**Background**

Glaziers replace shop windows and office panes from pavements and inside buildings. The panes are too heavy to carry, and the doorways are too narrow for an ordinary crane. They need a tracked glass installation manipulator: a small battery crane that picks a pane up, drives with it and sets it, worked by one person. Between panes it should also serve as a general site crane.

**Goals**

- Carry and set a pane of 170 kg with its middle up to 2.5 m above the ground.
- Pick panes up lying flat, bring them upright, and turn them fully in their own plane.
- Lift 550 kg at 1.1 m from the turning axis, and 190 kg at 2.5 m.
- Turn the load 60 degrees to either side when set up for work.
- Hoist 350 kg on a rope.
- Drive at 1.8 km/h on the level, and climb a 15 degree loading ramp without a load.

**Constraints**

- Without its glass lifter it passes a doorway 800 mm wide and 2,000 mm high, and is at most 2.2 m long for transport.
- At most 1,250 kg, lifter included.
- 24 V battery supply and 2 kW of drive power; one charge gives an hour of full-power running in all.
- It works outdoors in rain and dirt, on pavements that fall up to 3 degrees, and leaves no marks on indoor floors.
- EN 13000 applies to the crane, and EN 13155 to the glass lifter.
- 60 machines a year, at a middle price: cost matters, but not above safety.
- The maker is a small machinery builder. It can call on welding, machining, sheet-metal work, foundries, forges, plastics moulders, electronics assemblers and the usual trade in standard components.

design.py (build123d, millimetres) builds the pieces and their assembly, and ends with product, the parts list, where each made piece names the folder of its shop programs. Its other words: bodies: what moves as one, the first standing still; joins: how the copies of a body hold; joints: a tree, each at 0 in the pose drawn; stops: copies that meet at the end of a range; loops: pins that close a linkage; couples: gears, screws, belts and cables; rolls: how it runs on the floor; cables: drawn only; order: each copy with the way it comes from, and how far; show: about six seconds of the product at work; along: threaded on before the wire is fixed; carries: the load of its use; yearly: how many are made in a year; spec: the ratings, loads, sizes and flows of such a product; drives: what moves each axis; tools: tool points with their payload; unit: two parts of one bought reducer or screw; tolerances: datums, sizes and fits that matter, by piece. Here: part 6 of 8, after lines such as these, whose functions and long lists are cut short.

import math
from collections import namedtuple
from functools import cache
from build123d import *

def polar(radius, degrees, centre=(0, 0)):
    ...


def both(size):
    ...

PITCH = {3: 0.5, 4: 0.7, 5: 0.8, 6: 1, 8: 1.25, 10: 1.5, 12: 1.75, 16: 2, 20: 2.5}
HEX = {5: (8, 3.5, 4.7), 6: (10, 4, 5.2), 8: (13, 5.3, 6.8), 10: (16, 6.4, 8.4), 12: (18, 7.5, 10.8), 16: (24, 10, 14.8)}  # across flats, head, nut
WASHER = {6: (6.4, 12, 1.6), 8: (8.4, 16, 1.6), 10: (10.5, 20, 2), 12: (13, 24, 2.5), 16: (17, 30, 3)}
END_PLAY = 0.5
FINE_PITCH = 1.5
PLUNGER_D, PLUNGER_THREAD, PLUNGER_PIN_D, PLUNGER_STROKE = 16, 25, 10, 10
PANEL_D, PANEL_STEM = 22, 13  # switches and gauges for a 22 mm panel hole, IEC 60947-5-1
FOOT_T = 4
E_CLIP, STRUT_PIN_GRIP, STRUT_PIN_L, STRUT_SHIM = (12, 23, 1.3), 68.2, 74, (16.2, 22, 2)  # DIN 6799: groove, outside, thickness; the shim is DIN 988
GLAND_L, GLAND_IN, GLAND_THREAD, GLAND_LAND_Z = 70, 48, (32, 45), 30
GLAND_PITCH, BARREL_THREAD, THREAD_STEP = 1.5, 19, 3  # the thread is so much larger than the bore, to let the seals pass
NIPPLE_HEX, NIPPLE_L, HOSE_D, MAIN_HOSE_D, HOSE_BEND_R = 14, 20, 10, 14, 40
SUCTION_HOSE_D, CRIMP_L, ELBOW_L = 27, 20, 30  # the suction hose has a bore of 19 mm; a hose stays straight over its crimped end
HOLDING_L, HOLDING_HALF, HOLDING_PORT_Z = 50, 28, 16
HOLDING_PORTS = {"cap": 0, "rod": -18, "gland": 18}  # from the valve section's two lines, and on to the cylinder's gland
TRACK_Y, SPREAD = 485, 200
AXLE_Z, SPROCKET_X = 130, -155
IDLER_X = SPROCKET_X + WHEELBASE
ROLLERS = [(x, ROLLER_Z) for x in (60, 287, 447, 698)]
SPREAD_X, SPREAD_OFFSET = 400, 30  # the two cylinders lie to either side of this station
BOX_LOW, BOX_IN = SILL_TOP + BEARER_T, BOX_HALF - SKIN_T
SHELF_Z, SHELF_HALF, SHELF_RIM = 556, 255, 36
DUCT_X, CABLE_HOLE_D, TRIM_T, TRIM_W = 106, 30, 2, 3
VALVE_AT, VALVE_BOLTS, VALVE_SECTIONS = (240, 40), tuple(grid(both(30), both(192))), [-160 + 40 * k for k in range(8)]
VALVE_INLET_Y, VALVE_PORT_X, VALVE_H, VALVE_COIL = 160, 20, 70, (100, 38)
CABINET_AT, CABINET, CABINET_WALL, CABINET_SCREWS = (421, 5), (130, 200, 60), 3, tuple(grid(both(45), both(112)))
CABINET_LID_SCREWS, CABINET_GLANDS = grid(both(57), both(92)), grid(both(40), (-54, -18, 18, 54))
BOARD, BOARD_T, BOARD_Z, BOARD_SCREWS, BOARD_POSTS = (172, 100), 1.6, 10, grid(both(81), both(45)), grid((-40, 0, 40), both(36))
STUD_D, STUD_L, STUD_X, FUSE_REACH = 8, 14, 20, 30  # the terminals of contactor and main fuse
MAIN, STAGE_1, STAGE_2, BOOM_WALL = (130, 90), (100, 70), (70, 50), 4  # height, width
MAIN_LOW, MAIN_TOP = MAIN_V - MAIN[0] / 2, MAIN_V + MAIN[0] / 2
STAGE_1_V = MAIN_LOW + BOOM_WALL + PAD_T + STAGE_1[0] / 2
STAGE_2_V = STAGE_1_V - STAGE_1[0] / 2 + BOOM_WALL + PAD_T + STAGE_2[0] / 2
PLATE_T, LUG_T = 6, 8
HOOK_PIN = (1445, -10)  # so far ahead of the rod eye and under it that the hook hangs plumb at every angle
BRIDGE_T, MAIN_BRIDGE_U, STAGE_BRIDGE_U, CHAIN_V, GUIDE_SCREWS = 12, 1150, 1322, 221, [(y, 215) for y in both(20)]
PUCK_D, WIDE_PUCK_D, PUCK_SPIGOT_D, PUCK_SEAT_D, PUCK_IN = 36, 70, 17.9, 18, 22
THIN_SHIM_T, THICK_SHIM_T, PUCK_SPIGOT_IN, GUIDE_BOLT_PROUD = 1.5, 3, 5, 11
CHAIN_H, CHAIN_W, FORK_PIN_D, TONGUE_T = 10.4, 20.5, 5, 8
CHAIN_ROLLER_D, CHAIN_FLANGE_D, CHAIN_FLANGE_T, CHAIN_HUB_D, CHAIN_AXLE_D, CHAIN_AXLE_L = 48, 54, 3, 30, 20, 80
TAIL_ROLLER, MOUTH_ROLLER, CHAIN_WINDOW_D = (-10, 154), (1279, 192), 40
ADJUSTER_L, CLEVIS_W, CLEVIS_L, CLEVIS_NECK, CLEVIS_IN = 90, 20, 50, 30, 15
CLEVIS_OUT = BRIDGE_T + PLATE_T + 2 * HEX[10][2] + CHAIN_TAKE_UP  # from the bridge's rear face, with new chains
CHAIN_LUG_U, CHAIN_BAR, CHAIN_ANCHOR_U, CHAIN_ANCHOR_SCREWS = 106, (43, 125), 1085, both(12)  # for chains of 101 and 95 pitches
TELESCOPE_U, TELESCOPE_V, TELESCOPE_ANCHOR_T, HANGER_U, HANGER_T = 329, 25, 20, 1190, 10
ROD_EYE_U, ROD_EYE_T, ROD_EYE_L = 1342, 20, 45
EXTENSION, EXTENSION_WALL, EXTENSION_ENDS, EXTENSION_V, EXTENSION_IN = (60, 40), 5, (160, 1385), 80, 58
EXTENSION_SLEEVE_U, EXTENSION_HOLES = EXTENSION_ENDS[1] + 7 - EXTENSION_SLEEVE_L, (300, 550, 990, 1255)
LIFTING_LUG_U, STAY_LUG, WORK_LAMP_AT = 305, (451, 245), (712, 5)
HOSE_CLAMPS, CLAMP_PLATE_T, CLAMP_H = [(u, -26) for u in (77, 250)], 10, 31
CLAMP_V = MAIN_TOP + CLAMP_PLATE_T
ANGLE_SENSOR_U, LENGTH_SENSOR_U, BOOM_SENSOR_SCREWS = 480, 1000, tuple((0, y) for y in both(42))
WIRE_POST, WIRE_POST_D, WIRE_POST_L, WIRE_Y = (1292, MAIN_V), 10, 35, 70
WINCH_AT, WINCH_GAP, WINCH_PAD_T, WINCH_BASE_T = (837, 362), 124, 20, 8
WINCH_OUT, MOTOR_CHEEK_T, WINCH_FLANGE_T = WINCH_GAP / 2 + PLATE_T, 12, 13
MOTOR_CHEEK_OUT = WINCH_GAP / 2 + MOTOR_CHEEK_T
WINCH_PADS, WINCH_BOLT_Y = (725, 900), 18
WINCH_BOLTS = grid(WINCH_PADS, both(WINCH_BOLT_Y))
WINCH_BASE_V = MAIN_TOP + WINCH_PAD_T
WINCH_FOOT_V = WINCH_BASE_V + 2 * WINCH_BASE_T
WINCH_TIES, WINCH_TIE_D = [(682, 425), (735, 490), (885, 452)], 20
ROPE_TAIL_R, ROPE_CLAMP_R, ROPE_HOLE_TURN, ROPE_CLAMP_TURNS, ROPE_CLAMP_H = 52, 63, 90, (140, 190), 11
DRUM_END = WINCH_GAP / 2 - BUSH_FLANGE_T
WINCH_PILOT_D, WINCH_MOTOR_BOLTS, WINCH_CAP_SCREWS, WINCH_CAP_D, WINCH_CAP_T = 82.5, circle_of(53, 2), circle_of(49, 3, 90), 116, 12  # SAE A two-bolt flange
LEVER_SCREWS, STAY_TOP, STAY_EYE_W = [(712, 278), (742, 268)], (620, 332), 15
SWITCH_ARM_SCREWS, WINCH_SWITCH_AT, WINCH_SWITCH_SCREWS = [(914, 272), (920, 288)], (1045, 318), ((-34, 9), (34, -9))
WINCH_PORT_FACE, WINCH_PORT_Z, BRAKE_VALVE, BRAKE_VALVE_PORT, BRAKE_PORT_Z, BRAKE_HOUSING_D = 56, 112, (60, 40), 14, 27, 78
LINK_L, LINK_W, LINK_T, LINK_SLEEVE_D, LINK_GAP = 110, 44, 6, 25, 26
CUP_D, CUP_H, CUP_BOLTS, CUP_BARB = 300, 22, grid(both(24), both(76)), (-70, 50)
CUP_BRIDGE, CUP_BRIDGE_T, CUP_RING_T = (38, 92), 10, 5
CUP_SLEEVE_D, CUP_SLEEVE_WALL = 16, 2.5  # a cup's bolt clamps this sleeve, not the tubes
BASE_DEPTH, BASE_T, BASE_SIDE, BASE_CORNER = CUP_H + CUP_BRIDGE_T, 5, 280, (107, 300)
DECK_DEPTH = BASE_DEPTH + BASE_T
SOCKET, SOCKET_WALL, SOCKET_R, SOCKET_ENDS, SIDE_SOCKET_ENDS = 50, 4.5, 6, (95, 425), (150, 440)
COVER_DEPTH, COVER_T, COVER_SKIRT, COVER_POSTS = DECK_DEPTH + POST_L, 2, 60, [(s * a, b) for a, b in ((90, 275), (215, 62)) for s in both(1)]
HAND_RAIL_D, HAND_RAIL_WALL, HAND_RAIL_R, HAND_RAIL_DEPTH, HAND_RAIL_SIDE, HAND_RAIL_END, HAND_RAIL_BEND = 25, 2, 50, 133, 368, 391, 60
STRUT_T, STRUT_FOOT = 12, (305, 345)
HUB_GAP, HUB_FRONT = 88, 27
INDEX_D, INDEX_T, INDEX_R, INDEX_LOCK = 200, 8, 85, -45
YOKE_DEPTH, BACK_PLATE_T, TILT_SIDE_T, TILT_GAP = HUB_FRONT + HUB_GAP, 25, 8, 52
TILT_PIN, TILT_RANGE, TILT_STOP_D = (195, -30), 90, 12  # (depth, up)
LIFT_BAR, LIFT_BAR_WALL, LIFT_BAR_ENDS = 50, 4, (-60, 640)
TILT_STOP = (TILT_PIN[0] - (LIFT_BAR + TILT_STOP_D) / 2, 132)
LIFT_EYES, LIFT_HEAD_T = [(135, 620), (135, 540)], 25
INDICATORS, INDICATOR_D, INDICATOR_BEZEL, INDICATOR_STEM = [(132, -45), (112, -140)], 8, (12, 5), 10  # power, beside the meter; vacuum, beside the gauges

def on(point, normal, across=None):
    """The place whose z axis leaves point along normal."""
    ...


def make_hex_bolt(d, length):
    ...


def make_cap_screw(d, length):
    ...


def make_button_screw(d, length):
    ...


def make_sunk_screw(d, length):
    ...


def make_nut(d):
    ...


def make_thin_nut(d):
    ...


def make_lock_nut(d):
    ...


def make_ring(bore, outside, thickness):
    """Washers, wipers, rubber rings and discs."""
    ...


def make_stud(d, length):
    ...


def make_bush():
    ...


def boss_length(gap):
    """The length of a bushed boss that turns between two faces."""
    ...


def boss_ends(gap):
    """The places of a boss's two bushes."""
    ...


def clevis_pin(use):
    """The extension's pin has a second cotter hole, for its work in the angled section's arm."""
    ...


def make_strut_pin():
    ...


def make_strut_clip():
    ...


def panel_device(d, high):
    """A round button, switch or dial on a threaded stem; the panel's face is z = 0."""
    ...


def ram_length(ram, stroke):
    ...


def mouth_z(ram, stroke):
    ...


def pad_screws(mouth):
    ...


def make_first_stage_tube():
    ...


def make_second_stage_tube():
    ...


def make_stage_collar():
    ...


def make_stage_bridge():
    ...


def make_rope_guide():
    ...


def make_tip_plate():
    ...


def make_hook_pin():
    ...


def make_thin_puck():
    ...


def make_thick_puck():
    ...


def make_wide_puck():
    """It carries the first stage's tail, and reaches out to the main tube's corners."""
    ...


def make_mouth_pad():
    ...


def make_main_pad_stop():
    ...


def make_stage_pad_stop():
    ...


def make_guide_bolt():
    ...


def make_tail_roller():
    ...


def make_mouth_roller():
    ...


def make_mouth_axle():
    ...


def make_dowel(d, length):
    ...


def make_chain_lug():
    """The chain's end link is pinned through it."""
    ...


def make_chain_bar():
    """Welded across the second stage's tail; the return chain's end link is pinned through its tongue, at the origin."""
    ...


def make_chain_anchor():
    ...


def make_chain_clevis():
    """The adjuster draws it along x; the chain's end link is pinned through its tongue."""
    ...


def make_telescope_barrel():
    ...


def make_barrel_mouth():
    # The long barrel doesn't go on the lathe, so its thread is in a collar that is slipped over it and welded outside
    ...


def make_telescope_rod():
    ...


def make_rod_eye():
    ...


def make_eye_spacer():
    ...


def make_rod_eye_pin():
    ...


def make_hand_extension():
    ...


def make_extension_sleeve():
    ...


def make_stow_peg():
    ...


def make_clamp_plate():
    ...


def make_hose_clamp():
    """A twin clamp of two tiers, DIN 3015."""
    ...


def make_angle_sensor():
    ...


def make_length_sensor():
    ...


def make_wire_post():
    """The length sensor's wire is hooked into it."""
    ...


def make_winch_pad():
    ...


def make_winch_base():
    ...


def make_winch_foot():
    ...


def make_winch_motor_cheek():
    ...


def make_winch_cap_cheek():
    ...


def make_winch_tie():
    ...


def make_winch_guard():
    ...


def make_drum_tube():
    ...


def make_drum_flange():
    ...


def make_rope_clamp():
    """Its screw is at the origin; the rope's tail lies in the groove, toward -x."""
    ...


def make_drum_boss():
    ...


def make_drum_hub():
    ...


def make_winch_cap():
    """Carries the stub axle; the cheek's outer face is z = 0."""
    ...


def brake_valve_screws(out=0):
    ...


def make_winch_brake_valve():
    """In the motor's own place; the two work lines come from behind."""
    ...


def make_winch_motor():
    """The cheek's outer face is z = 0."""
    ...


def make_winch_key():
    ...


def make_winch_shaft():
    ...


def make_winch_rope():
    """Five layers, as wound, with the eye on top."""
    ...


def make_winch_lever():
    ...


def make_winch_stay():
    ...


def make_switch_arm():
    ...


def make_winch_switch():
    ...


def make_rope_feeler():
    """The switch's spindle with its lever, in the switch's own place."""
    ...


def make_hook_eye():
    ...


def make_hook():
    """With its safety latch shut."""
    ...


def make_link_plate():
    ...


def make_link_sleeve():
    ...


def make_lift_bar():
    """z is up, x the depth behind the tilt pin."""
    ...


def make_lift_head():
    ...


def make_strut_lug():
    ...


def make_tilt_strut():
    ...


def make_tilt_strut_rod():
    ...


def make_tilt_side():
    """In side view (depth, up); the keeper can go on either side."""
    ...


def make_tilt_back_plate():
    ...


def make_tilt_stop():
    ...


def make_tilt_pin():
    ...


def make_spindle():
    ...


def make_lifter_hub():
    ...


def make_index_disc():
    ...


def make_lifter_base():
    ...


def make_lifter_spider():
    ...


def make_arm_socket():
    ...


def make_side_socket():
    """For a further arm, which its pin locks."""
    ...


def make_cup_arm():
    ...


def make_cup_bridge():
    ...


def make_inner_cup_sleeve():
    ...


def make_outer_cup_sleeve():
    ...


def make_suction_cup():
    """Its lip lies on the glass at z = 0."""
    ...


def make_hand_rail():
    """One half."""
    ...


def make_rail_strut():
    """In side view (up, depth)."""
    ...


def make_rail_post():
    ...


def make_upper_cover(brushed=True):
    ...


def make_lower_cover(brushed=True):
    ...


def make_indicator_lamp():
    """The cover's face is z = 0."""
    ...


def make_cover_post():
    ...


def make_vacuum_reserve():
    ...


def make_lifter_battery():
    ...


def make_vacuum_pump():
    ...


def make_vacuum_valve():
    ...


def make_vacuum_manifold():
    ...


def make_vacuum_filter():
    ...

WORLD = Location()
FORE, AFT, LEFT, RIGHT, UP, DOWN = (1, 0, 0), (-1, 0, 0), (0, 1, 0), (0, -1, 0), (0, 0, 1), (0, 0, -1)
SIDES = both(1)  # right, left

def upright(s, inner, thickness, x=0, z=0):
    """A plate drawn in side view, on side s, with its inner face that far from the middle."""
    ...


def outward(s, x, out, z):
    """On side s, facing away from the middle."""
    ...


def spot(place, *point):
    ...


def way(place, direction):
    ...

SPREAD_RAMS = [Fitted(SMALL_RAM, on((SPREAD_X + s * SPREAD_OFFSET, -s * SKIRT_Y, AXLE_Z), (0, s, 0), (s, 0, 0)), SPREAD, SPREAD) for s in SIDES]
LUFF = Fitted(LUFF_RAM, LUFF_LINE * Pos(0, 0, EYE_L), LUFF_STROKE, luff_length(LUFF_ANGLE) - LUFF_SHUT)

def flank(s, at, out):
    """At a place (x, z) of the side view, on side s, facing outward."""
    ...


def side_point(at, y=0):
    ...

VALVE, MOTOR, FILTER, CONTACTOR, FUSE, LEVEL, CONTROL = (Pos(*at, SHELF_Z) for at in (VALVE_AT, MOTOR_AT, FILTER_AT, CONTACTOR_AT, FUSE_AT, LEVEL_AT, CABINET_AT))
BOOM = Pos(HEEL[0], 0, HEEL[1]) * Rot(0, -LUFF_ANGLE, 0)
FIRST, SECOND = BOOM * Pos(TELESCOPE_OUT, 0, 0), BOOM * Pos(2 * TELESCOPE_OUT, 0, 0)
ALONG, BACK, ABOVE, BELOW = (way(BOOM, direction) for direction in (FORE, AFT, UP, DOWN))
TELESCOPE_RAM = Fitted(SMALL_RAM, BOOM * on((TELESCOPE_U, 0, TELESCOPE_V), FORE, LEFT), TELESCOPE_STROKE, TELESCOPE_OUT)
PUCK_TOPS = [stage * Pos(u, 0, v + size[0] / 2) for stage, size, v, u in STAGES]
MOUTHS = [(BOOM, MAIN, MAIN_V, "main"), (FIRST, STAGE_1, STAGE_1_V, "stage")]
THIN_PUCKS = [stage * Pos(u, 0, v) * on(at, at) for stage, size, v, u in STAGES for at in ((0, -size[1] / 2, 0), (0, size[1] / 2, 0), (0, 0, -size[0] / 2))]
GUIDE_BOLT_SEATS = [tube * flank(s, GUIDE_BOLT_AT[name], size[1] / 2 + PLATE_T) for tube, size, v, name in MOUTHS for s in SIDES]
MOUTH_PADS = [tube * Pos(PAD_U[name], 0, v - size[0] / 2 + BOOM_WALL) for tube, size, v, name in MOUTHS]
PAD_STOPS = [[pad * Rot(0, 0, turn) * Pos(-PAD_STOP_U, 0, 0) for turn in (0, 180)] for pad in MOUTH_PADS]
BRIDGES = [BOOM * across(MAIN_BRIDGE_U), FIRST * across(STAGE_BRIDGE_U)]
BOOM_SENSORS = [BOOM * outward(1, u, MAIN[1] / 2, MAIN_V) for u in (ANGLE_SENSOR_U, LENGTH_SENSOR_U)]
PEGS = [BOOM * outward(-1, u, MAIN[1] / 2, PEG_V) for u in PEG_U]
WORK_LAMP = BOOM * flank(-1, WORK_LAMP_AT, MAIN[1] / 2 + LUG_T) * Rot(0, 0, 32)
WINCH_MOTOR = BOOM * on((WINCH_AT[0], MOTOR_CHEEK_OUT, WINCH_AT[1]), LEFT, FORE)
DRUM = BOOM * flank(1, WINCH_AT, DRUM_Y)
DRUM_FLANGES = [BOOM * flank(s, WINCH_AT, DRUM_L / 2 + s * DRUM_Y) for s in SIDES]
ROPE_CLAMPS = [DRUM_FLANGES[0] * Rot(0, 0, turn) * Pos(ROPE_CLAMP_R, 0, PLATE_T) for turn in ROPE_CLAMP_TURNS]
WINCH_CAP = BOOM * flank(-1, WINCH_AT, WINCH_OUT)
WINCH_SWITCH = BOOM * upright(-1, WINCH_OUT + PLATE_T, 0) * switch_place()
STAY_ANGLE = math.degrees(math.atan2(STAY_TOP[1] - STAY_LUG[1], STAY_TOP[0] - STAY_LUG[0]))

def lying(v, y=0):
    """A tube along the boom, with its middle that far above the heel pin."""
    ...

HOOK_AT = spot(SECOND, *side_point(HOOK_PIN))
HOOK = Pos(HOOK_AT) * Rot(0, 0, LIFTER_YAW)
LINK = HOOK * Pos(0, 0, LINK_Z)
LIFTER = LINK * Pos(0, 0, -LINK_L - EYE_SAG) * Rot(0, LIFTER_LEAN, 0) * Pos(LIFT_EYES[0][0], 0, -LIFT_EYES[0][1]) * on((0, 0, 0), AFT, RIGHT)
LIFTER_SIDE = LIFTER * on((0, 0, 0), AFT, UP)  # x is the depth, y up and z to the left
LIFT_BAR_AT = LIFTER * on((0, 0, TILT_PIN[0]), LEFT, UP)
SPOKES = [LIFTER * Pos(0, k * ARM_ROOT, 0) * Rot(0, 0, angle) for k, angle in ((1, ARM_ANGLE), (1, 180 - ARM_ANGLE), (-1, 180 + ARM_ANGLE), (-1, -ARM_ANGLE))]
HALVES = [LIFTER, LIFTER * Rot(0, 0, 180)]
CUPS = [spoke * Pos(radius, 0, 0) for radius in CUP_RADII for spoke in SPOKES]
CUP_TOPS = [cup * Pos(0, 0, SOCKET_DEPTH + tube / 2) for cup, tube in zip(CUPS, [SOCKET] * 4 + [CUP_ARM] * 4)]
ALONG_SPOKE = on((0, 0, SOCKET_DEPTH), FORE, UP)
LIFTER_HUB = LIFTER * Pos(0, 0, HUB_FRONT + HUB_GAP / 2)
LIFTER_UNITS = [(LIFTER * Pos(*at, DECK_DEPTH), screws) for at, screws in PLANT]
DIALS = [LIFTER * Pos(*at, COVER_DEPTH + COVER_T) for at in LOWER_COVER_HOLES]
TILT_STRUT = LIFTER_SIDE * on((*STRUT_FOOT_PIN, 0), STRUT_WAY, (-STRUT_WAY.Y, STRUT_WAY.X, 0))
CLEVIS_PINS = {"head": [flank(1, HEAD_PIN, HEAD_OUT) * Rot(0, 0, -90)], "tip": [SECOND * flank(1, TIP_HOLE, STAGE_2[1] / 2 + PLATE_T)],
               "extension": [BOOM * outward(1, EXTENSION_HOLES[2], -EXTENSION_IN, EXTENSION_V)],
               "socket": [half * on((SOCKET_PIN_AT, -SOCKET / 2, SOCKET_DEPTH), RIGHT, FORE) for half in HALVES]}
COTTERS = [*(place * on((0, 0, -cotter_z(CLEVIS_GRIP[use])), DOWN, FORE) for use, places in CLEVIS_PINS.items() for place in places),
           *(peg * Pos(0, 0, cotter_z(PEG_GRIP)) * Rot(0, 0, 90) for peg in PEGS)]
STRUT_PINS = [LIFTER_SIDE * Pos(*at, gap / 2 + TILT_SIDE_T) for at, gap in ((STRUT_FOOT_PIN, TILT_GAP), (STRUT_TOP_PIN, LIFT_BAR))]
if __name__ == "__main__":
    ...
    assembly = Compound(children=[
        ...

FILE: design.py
        WORK_LAMP * Pos(0, 0, FOOT_T) * make_button_screw(8, 12),  # Work lamp screw-1
        *[place * make_stow_peg() for place in PEGS],  # Stow peg
        BOOM * lying(EXTENSION_V, -EXTENSION_IN - EXTENSION[1] / 2) * make_hand_extension(),  # Hand extension-1
        BOOM * lying(EXTENSION_V, -EXTENSION_IN - EXTENSION[1] / 2) * Pos(0, 0, EXTENSION_SLEEVE_U) * make_extension_sleeve(),  # Extension sleeve-1
        CLEVIS_PINS["extension"][0] * clevis_pin("extension"),  # Extension pin-1
        *[BOOM * Pos(u, y, MAIN_TOP) * make_clamp_plate() for u, y in HOSE_CLAMPS],  # Clamp plate
        *[BOOM * Pos(u, y, CLAMP_V) * make_hose_clamp() for u, y in HOSE_CLAMPS],  # Hose clamp
        *[BOOM * Pos(u, y, CLAMP_V + CLAMP_H) * make_hex_bolt(6, 40) for u, y in HOSE_CLAMPS],  # Hose clamp bolt
        BOOM_SENSORS[0] * make_angle_sensor(),  # Boom angle sensor-1
        BOOM_SENSORS[1] * make_length_sensor(),  # Boom length sensor-1
        *[sensor * Pos(x, y, FOOT_T) * make_cap_screw(4, 8) for sensor in BOOM_SENSORS for x, y in BOOM_SENSOR_SCREWS],  # Sensor screw
        # Telescope
        FIRST * lying(STAGE_1_V) * make_first_stage_tube(),  # First stage tube-1
        *[FIRST * upright(s, STAGE_1[1] / 2, PLATE_T) * make_stage_collar() for s in SIDES],  # Stage collar
        BRIDGES[1] * make_stage_bridge(),  # Stage bridge-1
        FIRST * flank(1, WIRE_POST, STAGE_1[1] / 2 + PLATE_T) * make_wire_post(),  # Wire post-1
        SECOND * lying(STAGE_2_V) * make_second_stage_tube(),  # Second stage tube-1
        *[SECOND * upright(s, STAGE_2[1] / 2, PLATE_T) * make_tip_plate() for s in SIDES],  # Tip plate
        SECOND * flank(1, HOOK_PIN, STAGE_2[1] / 2 + PLATE_T + END_PLAY) * make_hook_pin(),  # Hook pin-1
        CLEVIS_PINS["tip"][0] * clevis_pin("tip"),  # Tip pin-1
        PUCK_TOPS[0] * make_wide_puck(),  # Wide puck-1
        PUCK_TOPS[1] * make_thick_puck(),  # Thick puck-1
        *[place * make_thin_puck() for place in THIN_PUCKS],  # Thin puck
        PUCK_TOPS[0] * make_ring(PUCK_SEAT_D, WIDE_PUCK_D, THICK_SHIM_T),  # Wide puck shim-1
        PUCK_TOPS[1] * make_ring(PUCK_SEAT_D, PUCK_D, THICK_SHIM_T),  # Thick puck shim-1
        *[place * make_ring(PUCK_SEAT_D, PUCK_D, THIN_SHIM_T) for place in THIN_PUCKS],  # Thin puck shim
        *[place * make_mouth_pad() for place in MOUTH_PADS],  # Mouth pad
        *[place * make_main_pad_stop() for place in PAD_STOPS[0]],  # Main pad stop
        *[place * make_stage_pad_stop() for place in PAD_STOPS[1]],  # Stage pad stop
        *[tube * on((u, y, v - size[0] / 2), DOWN) * make_button_screw(6, 8) for tube, size, v, name in MOUTHS for u, y in pad_screws(name)],  # Pad stop screw
        *[place * make_guide_bolt() for place in GUIDE_BOLT_SEATS],  # Guide bolt
        *[place * make_thin_nut(16) for place in GUIDE_BOLT_SEATS],  # Guide nut
        *[bridge * Pos(0, 0, BRIDGE_T) * make_rope_guide() for bridge in BRIDGES],  # Rope guide
        *[bridge * Pos(*at, BRIDGE_T + PLATE_T) * make_button_screw(6, 16) for bridge in BRIDGES for at in GUIDE_SCREWS],  # Rope guide screw
        FIRST * flank(1, TAIL_ROLLER, 0) * make_tail_roller(),  # Tail roller-1
        FIRST * flank(1, MOUTH_ROLLER, 0) * make_mouth_roller(),  # Mouth roller-1
        FIRST * flank(1, TAIL_ROLLER, -CHAIN_AXLE_L / 2) * make_dowel(CHAIN_AXLE_D, CHAIN_AXLE_L),  # Tail axle-1
        FIRST * flank(1, MOUTH_ROLLER, STAGE_1[1] / 2 + PLATE_T + END_PLAY) * make_mouth_axle(),  # Mouth axle-1
        SECOND * upright(-1, -TONGUE_T / 2, TONGUE_T, CHAIN_LUG_U, STAGE_2_V + STAGE_2[0] / 2) * make_chain_lug(),  # Chain lug-1
        SECOND * Pos(CHAIN_BAR[0], 0, CHAIN_BAR[1] - BRIDGE_T / 2) * make_chain_bar(),  # Chain bar-1
        BOOM * Pos(CHAIN_ANCHOR_U, 0, MAIN_TOP - BOOM_WALL - BRIDGE_T) * make_chain_anchor(),  # Chain anchor-1
        *[BOOM * Pos(CHAIN_ANCHOR_U + u, 0, MAIN_TOP) * make_hex_bolt(8, 16) for u in CHAIN_ANCHOR_SCREWS],  # Chain anchor bolt
        BRIDGES[0] * on((0, CHAIN_V, CLEVIS_OUT + CLEVIS_IN - ADJUSTER_L), DOWN) * make_hex_bolt(10, ADJUSTER_L),  # Chain adjuster-1
        BOOM * Pos(MAIN_BRIDGE_U + CLEVIS_OUT, 0, CHAIN_V - CLEVIS_W / 2) * make_chain_clevis(),  # Chain clevis-1
        *[BRIDGES[0] * Pos(0, CHAIN_V, z) * make_nut(10) for z in (BRIDGE_T + PLATE_T, CLEVIS_OUT - HEX[10][2], -HEX[10][2])],  # Chain adjuster nut
        TELESCOPE_RAM.at * make_telescope_barrel(),  # Telescope barrel-1
        TELESCOPE_RAM.at * make_barrel_mouth(),  # Barrel mouth-1
        TELESCOPE_RAM.rod * make_telescope_rod(),  # Telescope rod-1
        TELESCOPE_RAM.at * on((0, 0, -TELESCOPE_ANCHOR_T), DOWN) * make_ring(*WASHER[12]),  # Ram washer-2
        TELESCOPE_RAM.at * on((0, 0, -TELESCOPE_ANCHOR_T - WASHER[12][2]), DOWN) * make_hex_bolt(12, 35),  # Telescope ram bolt-1
        FIRST * upright(-1, -ROD_EYE_T / 2, ROD_EYE_T, ROD_EYE_U, TELESCOPE_V) * make_rod_eye(),  # Rod eye-1
        FIRST * on((ROD_EYE_U - ROD_EYE_L + 18, 0, TELESCOPE_V), FORE) * make_stud(12, 40),  # Rod eye stud-1
        *[FIRST * outward(s, ROD_EYE_U, ROD_EYE_T / 2, TELESCOPE_V) * make_eye_spacer() for s in SIDES],  # Eye spacer
        FIRST * outward(1, ROD_EYE_U, STAGE_1[1] / 2 + PLATE_T + END_PLAY, TELESCOPE_V) * make_rod_eye_pin(),  # Rod eye pin-1
        # Winch
        *[BOOM * Pos(u, 0, MAIN_TOP) * make_winch_pad() for u in WINCH_PADS],  # Winch pad
        BOOM * Pos(0, 0, WINCH_BASE_V) * make_winch_base(),  # Winch base-1
        BOOM * Pos(0, 0, WINCH_BASE_V + WINCH_BASE_T) * make_winch_foot(),  # Winch foot-1
        *[BOOM * Pos(u, y, WINCH_FOOT_V) * make_hex_bolt(10, 30) for u, y in WINCH_BOLTS],  # Winch bolt
        BOOM * upright(-1, WINCH_GAP / 2, PLATE_T) * make_winch_cap_cheek(),  # Winch cap cheek-1
        BOOM * upright(1, WINCH_GAP / 2, MOTOR_CHEEK_T) * make_winch_motor_cheek(),  # Winch motor cheek-1
        *[BOOM * flank(1, at, 0) * make_winch_tie() for at in WINCH_TIES],  # Winch tie
        BOOM * upright(-1, WINCH_OUT, FOOT_T) * make_winch_guard(),  # Winch guard-1
        *[BOOM * flank(s, at, out) * make_hex_bolt(8, 20) for s, out in ((-1, WINCH_OUT + FOOT_T), (1, MOTOR_CHEEK_OUT)) for at in WINCH_TIES],  # Winch tie bolt
        DRUM * make_drum_tube(),  # Drum tube-1
        *[place * make_drum_flange() for place in DRUM_FLANGES],  # Drum flange
        *[place * make_rope_clamp() for place in ROPE_CLAMPS],  # Rope clamp
        *[place * Pos(0, 0, ROPE_CLAMP_H) * make_sunk_screw(6, 16) for place in ROPE_CLAMPS],  # Rope clamp screw
        BOOM * flank(-1, WINCH_AT, DRUM_END) * make_drum_boss(),  # Drum boss-1
        BOOM * flank(-1, WINCH_AT, DRUM_END) * make_bush(),  # Drum bush-1
        WINCH_MOTOR * Pos(0, 0, DRUM_END - MOTOR_CHEEK_OUT) * make_drum_hub(),  # Drum hub-1
        DRUM * make_winch_rope(),  # Winch rope-1
        WINCH_CAP * make_winch_cap(),  # Winch cap-1
        *[WINCH_CAP * Pos(x, y, PLATE_T) * make_cap_screw(6, 12) for x, y in WINCH_CAP_SCREWS],  # Winch cap screw
        WINCH_MOTOR * make_winch_motor(),  # Winch motor-1
        WINCH_MOTOR * make_winch_shaft(),  # Winch shaft-1
        WINCH_MOTOR * make_winch_key(),  # Winch key-1
        WINCH_MOTOR * make_winch_brake_valve(),  # Winch brake valve-1
        *[WINCH_MOTOR * place * make_cap_screw(8, 50) for place in brake_valve_screws(BRAKE_VALVE[1])],  # Brake valve screw
        *[WINCH_MOTOR * Pos(x, y, WINCH_FLANGE_T) * make_cap_screw(12, 25) for x, y in WINCH_MOTOR_BOLTS],  # Winch motor screw
        BOOM * upright(-1, WINCH_OUT, LUG_T) * make_winch_lever(),  # Winch lever-1
        *[BOOM * flank(-1, at, WINCH_OUT + LUG_T) * make_button_screw(6, 16) for at in LEVER_SCREWS],  # Winch lever screw
        BOOM * flank(-1, STAY_LUG, WINCH_OUT - STAY_EYE_W / 2) * Rot(0, 0, STAY_ANGLE) * make_winch_stay(),  # Winch stay-1
        BOOM * flank(-1, STAY_LUG, WINCH_OUT) * make_hex_bolt(8, 25),  # Stay bolt-1
        BOOM * flank(1, STAY_TOP, STAY_EYE_W - WINCH_OUT) * make_hex_bolt(8, 25),  # Stay bolt-2
        BOOM * upright(-1, WINCH_OUT, PLATE_T) * make_switch_arm(),  # Switch arm-1
        *[BOOM * flank(-1, at, WINCH_OUT + PLATE_T) * make_button_screw(6, 12) for at in SWITCH_ARM_SCREWS],  # Switch arm screw
        WINCH_SWITCH * make_winch_switch(),  # Winch switch-1
        WINCH_SWITCH * make_rope_feeler(),  # Rope feeler-1
        *[WINCH_SWITCH * Pos(x, y, FOOT_T) * make_cap_screw(5, 10) for x, y in WINCH_SWITCH_SCREWS],  # Winch switch screw
        # Hook and link
        Pos(HOOK_AT) * make_hook_eye(),  # Hook eye-1
        HOOK * make_hook(),  # Hook-1
        *[LINK * upright(s, LINK_GAP / 2, LINK_T) * make_link_plate() for s in SIDES],  # Link plate
        *[LINK * outward(1, 0, -LINK_GAP / 2, z) * make_link_sleeve() for z in (0, -LINK_L)],  # Link sleeve
        *[LINK * outward(-1, 0, LINK_GAP / 2 + LINK_T, z) * make_hex_bolt(16, 60) for z in (0, -LINK_L)],  # Link bolt
        *[LINK * outward(1, 0, LINK_GAP / 2 + LINK_T, z) * make_lock_nut(16) for z in (0, -LINK_L)],  # Link nut
        # Lift bar and tilt yoke
        LIFT_BAR_AT * make_lift_bar(),  # Lift bar-1
        LIFTER_SIDE * Pos(0, 0, -LIFT_HEAD_T / 2) * make_lift_head(),  # Lift head-1
        *[LIFTER_SIDE * Pos(0, 0, z) * make_strut_lug() for z in (-LIFT_BAR / 2 - TILT_SIDE_T, LIFT_BAR / 2)],  # Strut lug
        TILT_STRUT * make_tilt_strut(),  # Tilt strut-1
        TILT_STRUT * make_tilt_strut_rod(),  # Tilt strut rod-1
        *[place * make_strut_pin() for place in STRUT_PINS],  # Strut pin
        *[place * on((0, 0, -STRUT_PIN_GRIP), DOWN, FORE) * make_strut_clip() for place in STRUT_PINS],  # Strut clip
        STRUT_PINS[1] * on((0, 0, -LIFT_BAR - 2 * TILT_SIDE_T), DOWN) * make_ring(*STRUT_SHIM),  # Strut shim-1
        *[LIFTER_SIDE * Pos(0, 0, z) * make_tilt_side() for z in (-TILT_GAP / 2 - TILT_SIDE_T, TILT_GAP / 2)],  # Tilt side
        LIFTER * Pos(0, 0, YOKE_DEPTH) * make_tilt_back_plate(),  # Tilt back plate-1
        LIFTER_SIDE * Pos(*TILT_STOP) * make_tilt_stop(),  # Tilt stop-1
        LIFTER_SIDE * on((*TILT_PIN, -TILT_GAP / 2 - TILT_SIDE_T - END_PLAY), DOWN) * make_tilt_pin(),  # Tilt pin-1
        LIFTER * on((0, 0, HUB_FRONT), DOWN) * make_spindle(),  # Spindle-1
        # Lifter frame
        LIFTER_HUB * make_lifter_hub(),  # Lifter hub-1
        *[LIFTER_HUB * end * make_bush() for end in boss_ends(HUB_GAP)],  # Hub bush
        LIFTER_HUB * Pos(0, 0, boss_length(HUB_GAP) / 2 - INDEX_T - 1) * make_index_disc(),  # Index disc-1
        LIFTER * Pos(0, 0, BASE_DEPTH) * make_lifter_base(),  # Lifter base-1
        LIFTER * Pos(0, 0, DECK_DEPTH + SOCKET) * make_lifter_spider(),  # Lifter spider-1
        *[spoke * ALONG_SPOKE * make_arm_socket() for spoke in SPOKES],  # Arm socket
        *[half * ALONG_SPOKE * make_side_socket() for half in HALVES],  # Side socket
        *[place * clevis_pin("socket") for place in CLEVIS_PINS["socket"]],  # Socket pin
        *[half * on((-STRUT_T / 2, 0, 0), FORE, LEFT) * make_rail_strut() for half in HALVES],  # Rail strut
        *[half * on((HAND_RAIL_SIDE - HAND_RAIL_R * (1 / math.cos(math.radians(HAND_RAIL_BEND / 2)) - 1) - STRUT_T / 2, 0, 0), FORE, LEFT) * make_rail_post() for half in HALVES],  # Rail post
        *[half * Pos(0, 0, HAND_RAIL_DEPTH) * make_hand_rail() for half in HALVES],  # Hand rail
        *[spoke * ALONG_SPOKE * make_cup_arm() for spoke in SPOKES],  # Cup arm
        *[cup * make_suction_cup() for cup in CUPS],  # Suction cup
        *[cup * Pos(0, 0, CUP_H) * make_cup_bridge() for cup in CUPS],  # Cup bridge
        *[cup * Pos(x, y, BASE_DEPTH) * make_hex_bolt(8, 20) for cup in CUPS for x, y in CUP_BOLTS],  # Cup bolt
        *[cup * Pos(0, 0, BASE_DEPTH) * make_ring(CUP_SLEEVE_D, 36, CUP_RING_T) for cup in CUPS[:4]],  # Thin cup ring
        *[cup * Pos(0, 0, BASE_DEPTH) * make_ring(CUP_SLEEVE_D, 36, 2 * CUP_RING_T) for cup in CUPS[4:]],  # Thick cup ring
        *[cup * Pos(0, 0, BASE_DEPTH) * make_inner_cup_sleeve() for cup in CUPS[:4]],  # Inner cup sleeve
        *[cup * Pos(0, 0, BASE_DEPTH) * make_outer_cup_sleeve() for cup in CUPS[4:]],  # Outer cup sleeve
        *[top * make_ring(*WASHER[10]) for top in CUP_TOPS],  # Cup washer
        *[top * Pos(0, 0, WASHER[10][2]) * make_hex_bolt(10, 70) for top in CUP_TOPS[:4]],  # Inner cup bolt
        *[top * Pos(0, 0, WASHER[10][2]) * make_hex_bolt(10, 65) for top in CUP_TOPS[4:]],  # Outer cup bolt
        # Vacuum plant
        *[place * make_vacuum_reserve() for place, _ in LIFTER_UNITS[:2]],  # Vacuum reserve
        LIFTER_UNITS[2][0] * make_lifter_battery(),  # Lifter battery-1
        LIFTER_UNITS[3][0] * make_vacuum_pump(),  # Vacuum pump-1
        LIFTER_UNITS[4][0] * make_vacuum_valve(),  # Vacuum valve-1
        *[place * make_vacuum_filter() for place, _ in LIFTER_UNITS[5:7]],  # Vacuum filter
        *[place * make_vacuum_manifold() for place, _ in LIFTER_UNITS[7:]],  # Vacuum manifold
        *[place * Pos(x, y, FOOT_T) * make_cap_screw(5, 10) for place, screws in LIFTER_UNITS for x, y in screws],  # Plant screw
        *[half * Pos(a, b, DECK_DEPTH) * make_cover_post() for half in HALVES for a, b in COVER_POSTS],  # Cover post
        HALVES[0] * Pos(0, 0, COVER_DEPTH) * make_upper_cover(),  # Upper cover-1
        HALVES[1] * Pos(0, 0, COVER_DEPTH) * make_lower_cover(),  # Lower cover-1
        *[half * Pos(a, b, COVER_DEPTH + COVER_T) * make_button_screw(5, 10) for half in HALVES for a, b in COVER_POSTS],  # Cover screw
        *[dial * panel_device(50, 22) for dial in DIALS[:2]],  # Vacuum gauge
        DIALS[2] * panel_device(56, 12),  # Battery meter-1
        DIALS[3] * panel_device(30, 16),  # Release button-1
        DIALS[4] * panel_device(30, 20),  # Lifter switch-1
        DIALS[5] * panel_device(28, 6),  # Charging socket-1
        DIALS[6] * panel_device(30, 8),  # Enable button-1
        *[LIFTER * Pos(*at, COVER_DEPTH + COVER_T) * make_indicator_lamp() for at in INDICATORS],  # Indicator lamp
    ])


# ======== The product ========

RED, BLACK, GREY, ZINC, BRIGHT, SEAL = "#b3161f paint", "#1b1b1f paint", "#9a9da0 paint", "zinc steel", "steel", "#2a62c9 rubber"
S355, S235, C45, ALLOY, BRONZE = "structural steel S355", "mild steel S235", "steel C45", "alloy steel 42CrMo4", "phosphor bronze"

PLUNGER = "spring-loaded indexing plunger M16 x 1.5, pin 10 mm"


def made(material, finish, *names, **more):
    return {name: {"folder": name.lower().replace(" ", "_"), "material": material, "finish": finish, **more} for name in names}


def standard(size, *names, **more):
    return {name: {"bought": size, **more} for name in names}


def unit(name, finish, grams, material="steel", **more):
    return {"bought": name, "finish": finish, "material": material, "grams": grams, **more}


def tapped(d, points, z0, z1, pitch=None):
    return [{"male": False, "d": d, "pitch": pitch or PITCH[d], "from": [x, y, z0], "to": [x, y, z1]} for x, y in points]


def stem(d, pitch, z0, z1):
    return [{"male": True, "d": d, "pitch": pitch, "from": [0, 0, z0], "to": [0, 0, z1]}]


def lot(name, count, index=0):
    """The index-th run of count copies of a piece."""
    return [f"{name}-{index * count + k}" for k in range(1, count + 1)]


def lots(index=0, **counts):
    return [copy for name, count in counts.items() for copy in lot(name.replace("_", " "), count, index)]


def joined(kind, first, *others):
    return [[first, other, kind] for other in others]


def put(what, direction=None, travel=300, **more):
    step = {"put": [what] if isinstance(what, str) else what, **more}
    return {**step, "from": direction, "travel": travel} if direction else step


def group(name, *steps):
    return {"group": name, "steps": list(steps)}


def hinge(name, parent, child, at, axis, **more):
    return {"name": name, "type": "hinge", "on": parent, "moves": child, "at": at, "axis": axis, **more}


def slide(name, parent, child, at, axis, travel, **more):
    return {"name": name, "type": "slide", "on": parent, "moves": child, "at": at, "axis": axis, "range": travel, **more}


def keeper(k):
    return [f"Pin keeper-{k}", f"Pin bolt-{k}", f"Keeper bolt-{k}"]


def keeper_steps(k, direction):
    return [put(keeper(k)[0], direction, 10), put(keeper(k)[1:], direction, 40)]


PINNED = ["Head pin-1", "Tip pin-1", "Extension pin-1", *lots(Socket_pin=2, Stow_peg=2)]


def pinned(pin):
    return [pin, f"Spring cotter-{PINNED.index(pin) + 1}"]


def cotter_step(pin):
    return put(pinned(pin)[1], way(COTTERS[PINNED.index(pin)], AFT), 40)


def pin_steps(pin, direction):
    return [put(pin, direction, 80), cotter_step(pin)]


def plunger(k):
    return [f"Plunger body-{k}", f"Plunger pin-{k}"]


def plunger_steps(k, direction):
    return [group(f"plunger {k}", put(plunger(k)), put(f"Plunger nut-{k}", tuple(-v for v in direction), 40)), put(f"@plunger {k}", direction, 50)]


def switch_steps(k, direction):
    return [put(f"Position switch-{k}", direction, 30), put(f"Switch nut-{k}", direction, 50)]


def plunger_joint(name, parent, place):
    return slide(name, parent, name, spot(place, 0, 0, 0), way(place, UP), [0, PLUNGER_STROKE])

def led(body, place, *points):
    """Points on a cable's way, given in a link's own coordinates."""
    return [(body, Vector(spot(place, *point))) for point in points]


def cable(d, finish, *legs):
    run = [point for leg in legs for point in leg]
    headings = [(b[1] - a[1]).normalized() for a, b in zip([run[0], *run], [*run[1:], run[-1]])]
    return {"d": d, "finish": finish, "through": [[body, tuple(point), tuple(heading)] for (body, point), heading in zip(run, headings)]}


def barrel_thread(ram, stroke):
    mouth = mouth_z(ram, stroke)
    return tapped(ram.bore + THREAD_STEP, [(0, 0)], mouth, mouth - BARREL_THREAD, GLAND_PITCH)


def gland_threads(ram):
    return stem(ram.bore + THREAD_STEP, GLAND_PITCH, *GLAND_THREAD)


def ram_fixed(family, k):
    return [f"{family} {part}-{k}" for part in ("cap", "gland", "gland seal", "back-up ring", "rod seal", "wiper")] + [port_fitting(family, k)]


def ram_moving(family, k):
    return [f"{family} {part}-{k}" for part in ("piston", "piston seal", "piston screw", "screw seal")] + lot(f"{family} guide ring", 2, k - 1)


def port_fitting(family, k):
    return f"Port {'elbow' if family == 'Luff' else 'nipple'}-{k}"


def ram_joins(family, k, barrel):
    return [*joined("weld", barrel, f"{family} cap-{k}", port_fitting(family, k)), [f"{family} wiper-{k}", f"{family} gland-{k}", "press"]]


def ram_stops(joint, fitted, family, k):
    piston = f"{family} piston-{k}"
    return [{"joint": joint, "at": -fitted.out, "between": [piston, f"{family} cap-{k}"]},
            {"joint": joint, "at": fitted.stroke - fitted.out, "between": [piston, f"{family} gland-{k}"]}]


def ram_steps(fitted, family, k, barrel, rod, *on_cap):
    """A cylinder is built on the bench: the piston on its rod, then into the barrel, then the gland over the rod."""
    name, out, back, far = f"{family} {{}}-{k}".format, fitted.axis, way(fitted.at, (0, 0, -1)), ram_length(fitted.ram, fitted.stroke) + 300
    return [group(f"rod of {barrel}", put(rod), put(name("piston"), back, 20), put(name("screw seal"), back, 100), put(name("piston screw"), back, 100),
                  put([name("piston seal"), *lot(f"{family} guide ring", 2, k - 1)], in_place="opened")),
            group(f"gland of {barrel}", put(name("gland")), put(name("back-up ring"), in_place="opened"), put(name("gland seal"), in_place="opened"),
                  put(name("rod seal"), in_place="opened"), put(name("wiper"), out, 20)),
            group(barrel, put(barrel), put(name("cap"), back, 20), put(port_fitting(family, k), way(fitted.at, FORE), 20), *on_cap,
                  put(f"@rod of {barrel}", out, far), put(f"@gland of {barrel}", out, far))]


TRACKS = [(0, -1, "right"), (1, 1, "left")]
TRAVEL_DRIVE = "travel drive: hydraulic motor 8 cm3 with planetary reducer 25:1 and spring brake 15 N m, with its counterbalance and brake-release valve"
SLEWING_RING = "sealed four-point ball slewing ring bearing 140 x 280 x 35"


def track_bodies(k, name):
    frame = lots(k, Frame_outer_plate=1, Frame_inner_plate=1, Frame_roof=1, Frame_rib=3, Frame_spacer=2, Spread_beam=2, Spread_yoke=1, Spread_rod=1,
                 Spread_rod_bolt=1, Yoke_bolt=2,
                 Roller_axle=4, Roller_bolt=8, Idler_fork=2, Fork_bridge=1, Fork_bolt=4, Tension_rod=1, Tension_nut=2, Idler_axle=1, Idler_bolt=2, Travel_motor=1,
                 Drive_bolt=4, Rubber_track=1, Switch_magnet=1)
    return {f"{name} frame": frame + ram_moving("Ram", k + 1),
            f"{name} sprocket": lots(k, Travel_hub=1, Sprocket=1, Sprocket_screw=6),
            f"{name} travel rotor": lots(k, Travel_rotor=1),
            f"{name} idler": lots(k, Idler_wheel=1, Idler_hub=1, Idler_bush=2) + lots(8 + k, Axle_seal=2, Axle_washer=2),
            **{f"{name} roller {n + 1}": lots(4 * k + n, Track_roller=1, Roller_bush=2, Axle_seal=2, Axle_washer=2) for n in range(4)}}


def track_joins(k):
    between = lots(k, Frame_roof=1, Frame_rib=3)
    return [*joined("weld", f"Frame outer plate-{k + 1}", *between), *joined("weld", f"Frame inner plate-{k + 1}", *between, *lots(k, Spread_beam=2, Frame_spacer=2)),
            *joined("weld", f"Fork bridge-{k + 1}", *lot("Idler fork", 2, k)), *joined("weld", f"Idler hub-{k + 1}", f"Idler wheel-{k + 1}"),
            *joined("press", f"Idler hub-{k + 1}", *lot("Idler bush", 2, k), *lot("Axle seal", 2, 8 + k)), [f"Switch magnet-{k + 1}", f"Spread beam-{2 * k + 2}", "glue"],
            *[join for n in range(4 * k, 4 * k + 4) for join in joined("press", f"Track roller-{n + 1}", *lots(n, Roller_bush=2, Axle_seal=2))]]


def track_joints(k, s, name):
    y, frame = s * TRACK_Y, f"{name} frame"
    return [slide(f"{name} spread", "chassis", frame, (SPREAD_X + s * SPREAD_OFFSET, 0, AXLE_Z), (0, s, 0), [-SPREAD, 0]),
            hinge(f"{name} track", frame, f"{name} sprocket", (SPROCKET_X, y, AXLE_Z), LEFT),
            hinge(f"{name} travel rotor", frame, f"{name} travel rotor", (SPROCKET_X, y, AXLE_Z), LEFT),
            hinge(f"{name} idler", frame, f"{name} idler", (IDLER_X, y, AXLE_Z), LEFT),
            *[hinge(f"{name} roller {n + 1}", frame, f"{name} roller {n + 1}", (x, y, z), LEFT) for n, (x, z) in enumerate(ROLLERS)]]


def bushed(boss, bushes, axis, *more):
    """Steps that press a bush into each end of a boss; the second bush lies toward axis."""
    return [*([put(boss)] if boss else []), *more, put(bushes[0], tuple(-v for v in axis), 40), put(bushes[1], axis, 40)]


def sealed(wheel, k, out):
    """Steps that press bushes and seals into a roller or an idler, and put its axle and washers in."""
    bushes = lot(f"{wheel} bush", 2, k)
    seals, washers = (lot(f"Axle {part}", 2, k + 8 * (wheel == "Idler")) for part in ("seal", "washer"))
    return [*bushed(None, bushes, out), *bushed(None, seals, out), put(f"{wheel} axle-{k + 1}", out, 100), *bushed(None, washers, out)]


def track_steps(k, s, name):
    out, inward, one = (0, s, 0), (0, -s, 0), lambda piece: f"{piece}-{k + 1}"
    rollers, forks = range(4 * k, 4 * k + 4), lot("Idler fork", 2, k)
    return [*[group(f"roller {n + 1}", put(f"Track roller-{n + 1}"), *sealed("Roller", n, out)) for n in rollers],
            group(f"{name} idler", put(one("Idler hub")), put(one("Idler wheel"), out, 60), *sealed("Idler", k, out)),
            group(f"{name} fork", put(one("Fork bridge")), put(forks[0], out, 20), put(forks[1], inward, 20), put(f"@{name} idler", FORE),
                  put(lot("Idler bolt", 2, k)[0], out, 40), put(lot("Idler bolt", 2, k)[1], inward, 40)),
            group(f"{name} frame", put(one("Frame inner plate")), put(lot("Frame spacer", 2, k), out, 20), put(lot("Spread beam", 2, k), inward, 20),
                  put(one("Frame roof"), out, 20),
                  put(lot("Frame rib", 3, k), out, 100), put(one("Frame outer plate"), out, 20), put(one("Switch magnet"), UP, 20),
                  put(lot("Tension nut", 2, k), inward, 70), put(one("Tension rod"), FORE, 300), put(f"@{name} fork", FORE, 200),
                  put(lot("Fork bolt", 4, k)[::2], out, 30), put(lot("Fork bolt", 4, k)[1::2], inward, 30),
                  *[put(f"@roller {n + 1}", DOWN, 150) for n in rollers], put(lot("Roller bolt", 8, k)[::2], out, 40), put(lot("Roller bolt", 8, k)[1::2], inward, 40),
                  put([one("Travel motor"), one("Travel rotor"), one("Travel hub")], out, 150), put(lot("Drive bolt", 4, k), out, 40), put(one("Sprocket"), inward, 100),
                  put(lot("Sprocket screw", 6, k), inward, 80), put(one("Rubber track"), in_place="wound")),  # endless, levered on with the idler let back
            *ram_steps(SPREAD_RAMS[k], "Ram", k + 1, one("Spread barrel"), one("Spread rod")),
            put(f"@Spread barrel-{k + 1}", out, 500), put(one("Spread ram bolt"), inward, 40),
            put(one("Hose nipple"), path=[(s * 12, 0, 0), (0, s * 60, 0), (0, 0, 300)]),
            put(one("Spread yoke"), out, 20), put(one("Spread rod bolt"), out, 50)]


SIGNAL_COLUMN = "LED signal column 24 V 3 W, three tiers, the red one with a 90 dB sounder"
TRACK_ROLLER = "yoke track roller NATV 15, sealed needle bearing 15 x 35 x 19"
SIGNAL_PARTS = ["Signal base-1", "Signal red tier-1", "Signal clear tiers-1"]


ENCLOSURE = "flanged enclosure 200 x 130 x 63, IP65"
PANEL_THREAD = stem(PANEL_D, FINE_PITCH, 0, -PANEL_STEM)


def terminal_thread(x, height):
    """The terminal that takes a fuse; the other keeps its own nut."""
    return [{"male": True, "d": STUD_D, "pitch": PITCH[STUD_D], "from": [x, 0, height], "to": [x, 0, height + STUD_L]}]


def earth_steps(k, direction):
    return [put(f"Earth {part}-{k}", direction, 20) for part in ("stud", "washer", "nut")]


LIMIT_SWITCH = "limit switch with sprung rod lever, 24 V 2 A"
WINCH_DRIVE = "orbital hydraulic winch motor 160 cm3 with spring brake 500 N m, drained inside by check valves, SAE A flange, shaft 32"
BOOM_SENSOR_FIXINGS = lot("Sensor screw", 6)[2:]
PEG_PINS = [pinned(peg)[1] for peg in lot("Stow peg", 2)]
ON_MAIN_TUBE = lots(Heel_plate=2, Heel_cover=1, Main_collar=2, Main_bridge=1, Telescope_anchor=1, Barrel_hanger=1, Lifting_lug=1, Stay_lug=1, Work_lamp_lug=1,
                    Stow_peg=2, Winch_pad=2, Clamp_plate=2)


def pad_stops(k):
    return lot(("Main pad stop", "Stage pad stop")[k], 2)


def mouth_parts(k):
    return lots(k, Mouth_pad=1, Pad_stop_screw=4, Guide_bolt=2, Guide_nut=2, Rope_guide=1, Rope_guide_screw=2) + pad_stops(k)


def mouth_steps(k):
    right, left = lot("Guide bolt", 2, k)
    rear, front = pad_stops(k)
    return [*[put(piece, path=[times(ALONG, 160), times(BELOW, 25), (0, -200, 0)]) for piece in (rear, f"Mouth pad-{k + 1}", front)],
            put(lot("Pad stop screw", 4, k), BELOW, 120),
            put(right, RIGHT, 40), put(left, LEFT, 40), *[put(nut, side, 30) for nut, side in zip(lot("Guide nut", 2, k), (RIGHT, LEFT))],
            put(f"Rope guide-{k + 1}", ALONG, 50), put(lot("Rope guide screw", 2, k), ALONG, 50)]


def puck_steps(k):
    pucks = zip((("Wide puck-1", "Thick puck-1")[k], *lot("Thin puck", 3, k)), (ABOVE, RIGHT, LEFT, BELOW))
    return [put(copy, side, 20) for puck, side in pucks for copy in (puck.replace("-", " shim-"), puck)]


def times(direction, length):
    return tuple(length * v for v in direction)


TILT_ACTUATOR = "self-contained hydraulic actuator with hand pump, load-holding check valve and lowering valve, 10 kN, stroke 110"
SWIVEL_HOOK = "forged swivel hook 1.25 t with safety latch"
LIFTER_DIALS = ["Vacuum gauge-1", "Vacuum gauge-2", "Battery meter-1", "Release button-1", "Lifter switch-1", "Charging socket-1", "Enable button-1"]
LIFTER_PLANT = lots(Vacuum_reserve=2, Lifter_battery=1, Vacuum_pump=1, Vacuum_valve=1, Vacuum_filter=2, Vacuum_manifold=2)
LIFTER_NUTS = [f"Panel nut-{k}" for k in range(4, 11)]
HUB_AT = spot(LIFTER_HUB, 0, 0, 0)


# ---- Hoses, chains and wiring
OIL_BAR = 170
HOSE, BLUE_HOSE, RED_LEAD, EARTH_LEAD, CHAIN = "black rubber", "#2a62c9 plastic", "#b02020 plastic", "#7fb030 plastic", "blackened steel"
LOOP = [(80, -138, 347), (30, -134, 355), (-56, -98, 437), (-85, -92, 561), (-106, -96, 680), (-166, -116, 760), (-236, -118, 856), (-342, -112, 928),
        (-428, -84, 985)]  # up the column, and over the ballast
ROUND_THE_HEEL = [(-135, -40, 214), (-20, -26, 216)]
BEHIND_THE_COLUMN = [(-104, -76, 466), (-132, 0, 484), (-120, 80, 520), (-96, 88, 650), (-72, 108, 790)]


def fixed(*points):
    return led("chassis", WORLD, *points)


def strand(points, out, aside):
    """One line of a bundle, so far from its middle in the side view and across."""
    ways = [Vector(b) - Vector(a) for a, b in zip([points[0], *points], [*points[1:], points[-1]])]
    return [tuple(Vector(p) + Vector(-w.Z, 0, w.X).normalized() * out + Vector(0, aside, 0)) for p, w in zip(points, ways)]


def down_the_duct(start, lane):
    """From a point above the shelf through its slot, into the gap behind the batteries."""
    x, y, z = start
    return fixed(((x + DUCT_X) / 2, (y + 2 * lane) / 3, z + 22), (DUCT_X + 24, lane, 650), (DUCT_X + 20, lane, SHELF_Z), (DUCT_X + 3, lane, 510))


def valve_port(section, port):
    y = (*VALVE_SECTIONS, VALVE_INLET_Y)[section]
    return led("chassis", VALVE, *[(port * VALVE_PORT_X, y, VALVE_H + NIPPLE_L + z) for z in (0, 30)])


def from_valve(section, port, lane):
    start = valve_port(section, port)[0][1]
    return arched(start, (DUCT_X + 22, lane, start.Z), 70)[:-1] + fixed((DUCT_X + 20, lane, SHELF_Z), (DUCT_X + 3, lane, 510))


def terminal(k, aside=0):
    """From a terminal of the control board up through the grommet above it."""
    x, y = CABINET_GLANDS[k]
    return led("chassis", CONTROL, *[(x, y + aside, z) for z in (BOARD_Z + BOARD_T + 2, CABINET[2] + 10, CABINET[2] + 50)])


def from_board(k, aside, lane):
    start = terminal(k, aside)
    return start + fixed((300, lane / 2, 725)) + down_the_duct((220, lane, 700), lane)


def through_floor(y):
    return fixed((DUCT_X, y, 400), (DUCT_X, y, BOX_LOW))


def through_wall_slot(y, z):
    """A quarter turn out of the gap behind the batteries, which ends at that height."""
    centre = (DUCT_X + 3 - HOSE_BEND_R, z + HOSE_BEND_R)
    return fixed(*[side_point(polar(HOSE_BEND_R, -turn, centre), y) for turn in (0, 30, 60, 90)])


def up_the_column(out, aside, points=len(LOOP)):
    way_up = strand(LOOP, out, aside)[:points]
    return through_wall_slot(LOOP[0][1] + aside, LOOP[0][2] - 0.6 * out) + fixed(way_up[1]) + led("column", WORLD, *way_up[2:])


def to_the_left_cheek(out, rise):
    return up_the_column(out, -15, 3) + led("column", WORLD, *[(x - rise / 2, y, z + rise) for x, y, z in BEHIND_THE_COLUMN])


def over_the_cheek(out, aside, y):
    """Out of the loop and in to the luff cylinder, where the column stands well clear of the box at any slew."""
    return up_the_column(out, aside, 4) + led("column", WORLD, (-52 + aside, -90, 650 - aside), (-6 + aside, -64, 676 - aside)) + led("luff barrel", LUFF.ports[0], (-195, y - 8, 22))


def along_the_boom(out, aside):
    clamps = [(u + du, y + aside * 10 / 6, CLAMP_V + 15 + out * 7 / 6) for u, y in HOSE_CLAMPS for du in both(16)]
    return up_the_column(out, aside) + led("boom", BOOM, *strand(ROUND_THE_HEEL, out, aside), *clamps)


def into(body, port, straight=35):
    return led(body, port, (0, 0, NIPPLE_L + straight), (0, 0, NIPPLE_L))


def round_into(port, toward, radius=32):
    """Half a circle into a port that faces away from where its hose comes; the bow lies toward the given side."""
    out, start = Vector(way(port, UP)), Vector(spot(port, 0, 0, NIPPLE_L + 4))
    bow = [start + (out * math.sin(t) + Vector(toward).normalized() * (1 - math.cos(t))) * radius for t in (math.pi * k / 6 for k in range(6, -1, -1))]
    return fixed(*bow, spot(port, 0, 0, NIPPLE_L))


def arched(start, end, highest=math.inf):
    """A hose between two ports that point up: straight over its crimped ends, then half a circle, or a flatter bow where the hood is near."""
    start, end = Vector(start), Vector(end)
    level = max(start.Z, end.Z) + CRIMP_L
    a, b = (Vector(p.X, p.Y, level) for p in (start, end))
    bow = [(a + b) / 2 + (a - b) / 2 * math.cos(t) + Vector(0, 0, min((a - b).length / 2, highest) * math.sin(t)) for t in (math.pi * k / 8 for k in range(9))]
    return fixed(start, *bow, end)


def into_holding_valve(body, place, port):
    return led(body, place, *[(-HOLDING_L - NIPPLE_L - straight, HOLDING_PORTS[port], HOLDING_PORT_Z) for straight in (40, 0)])
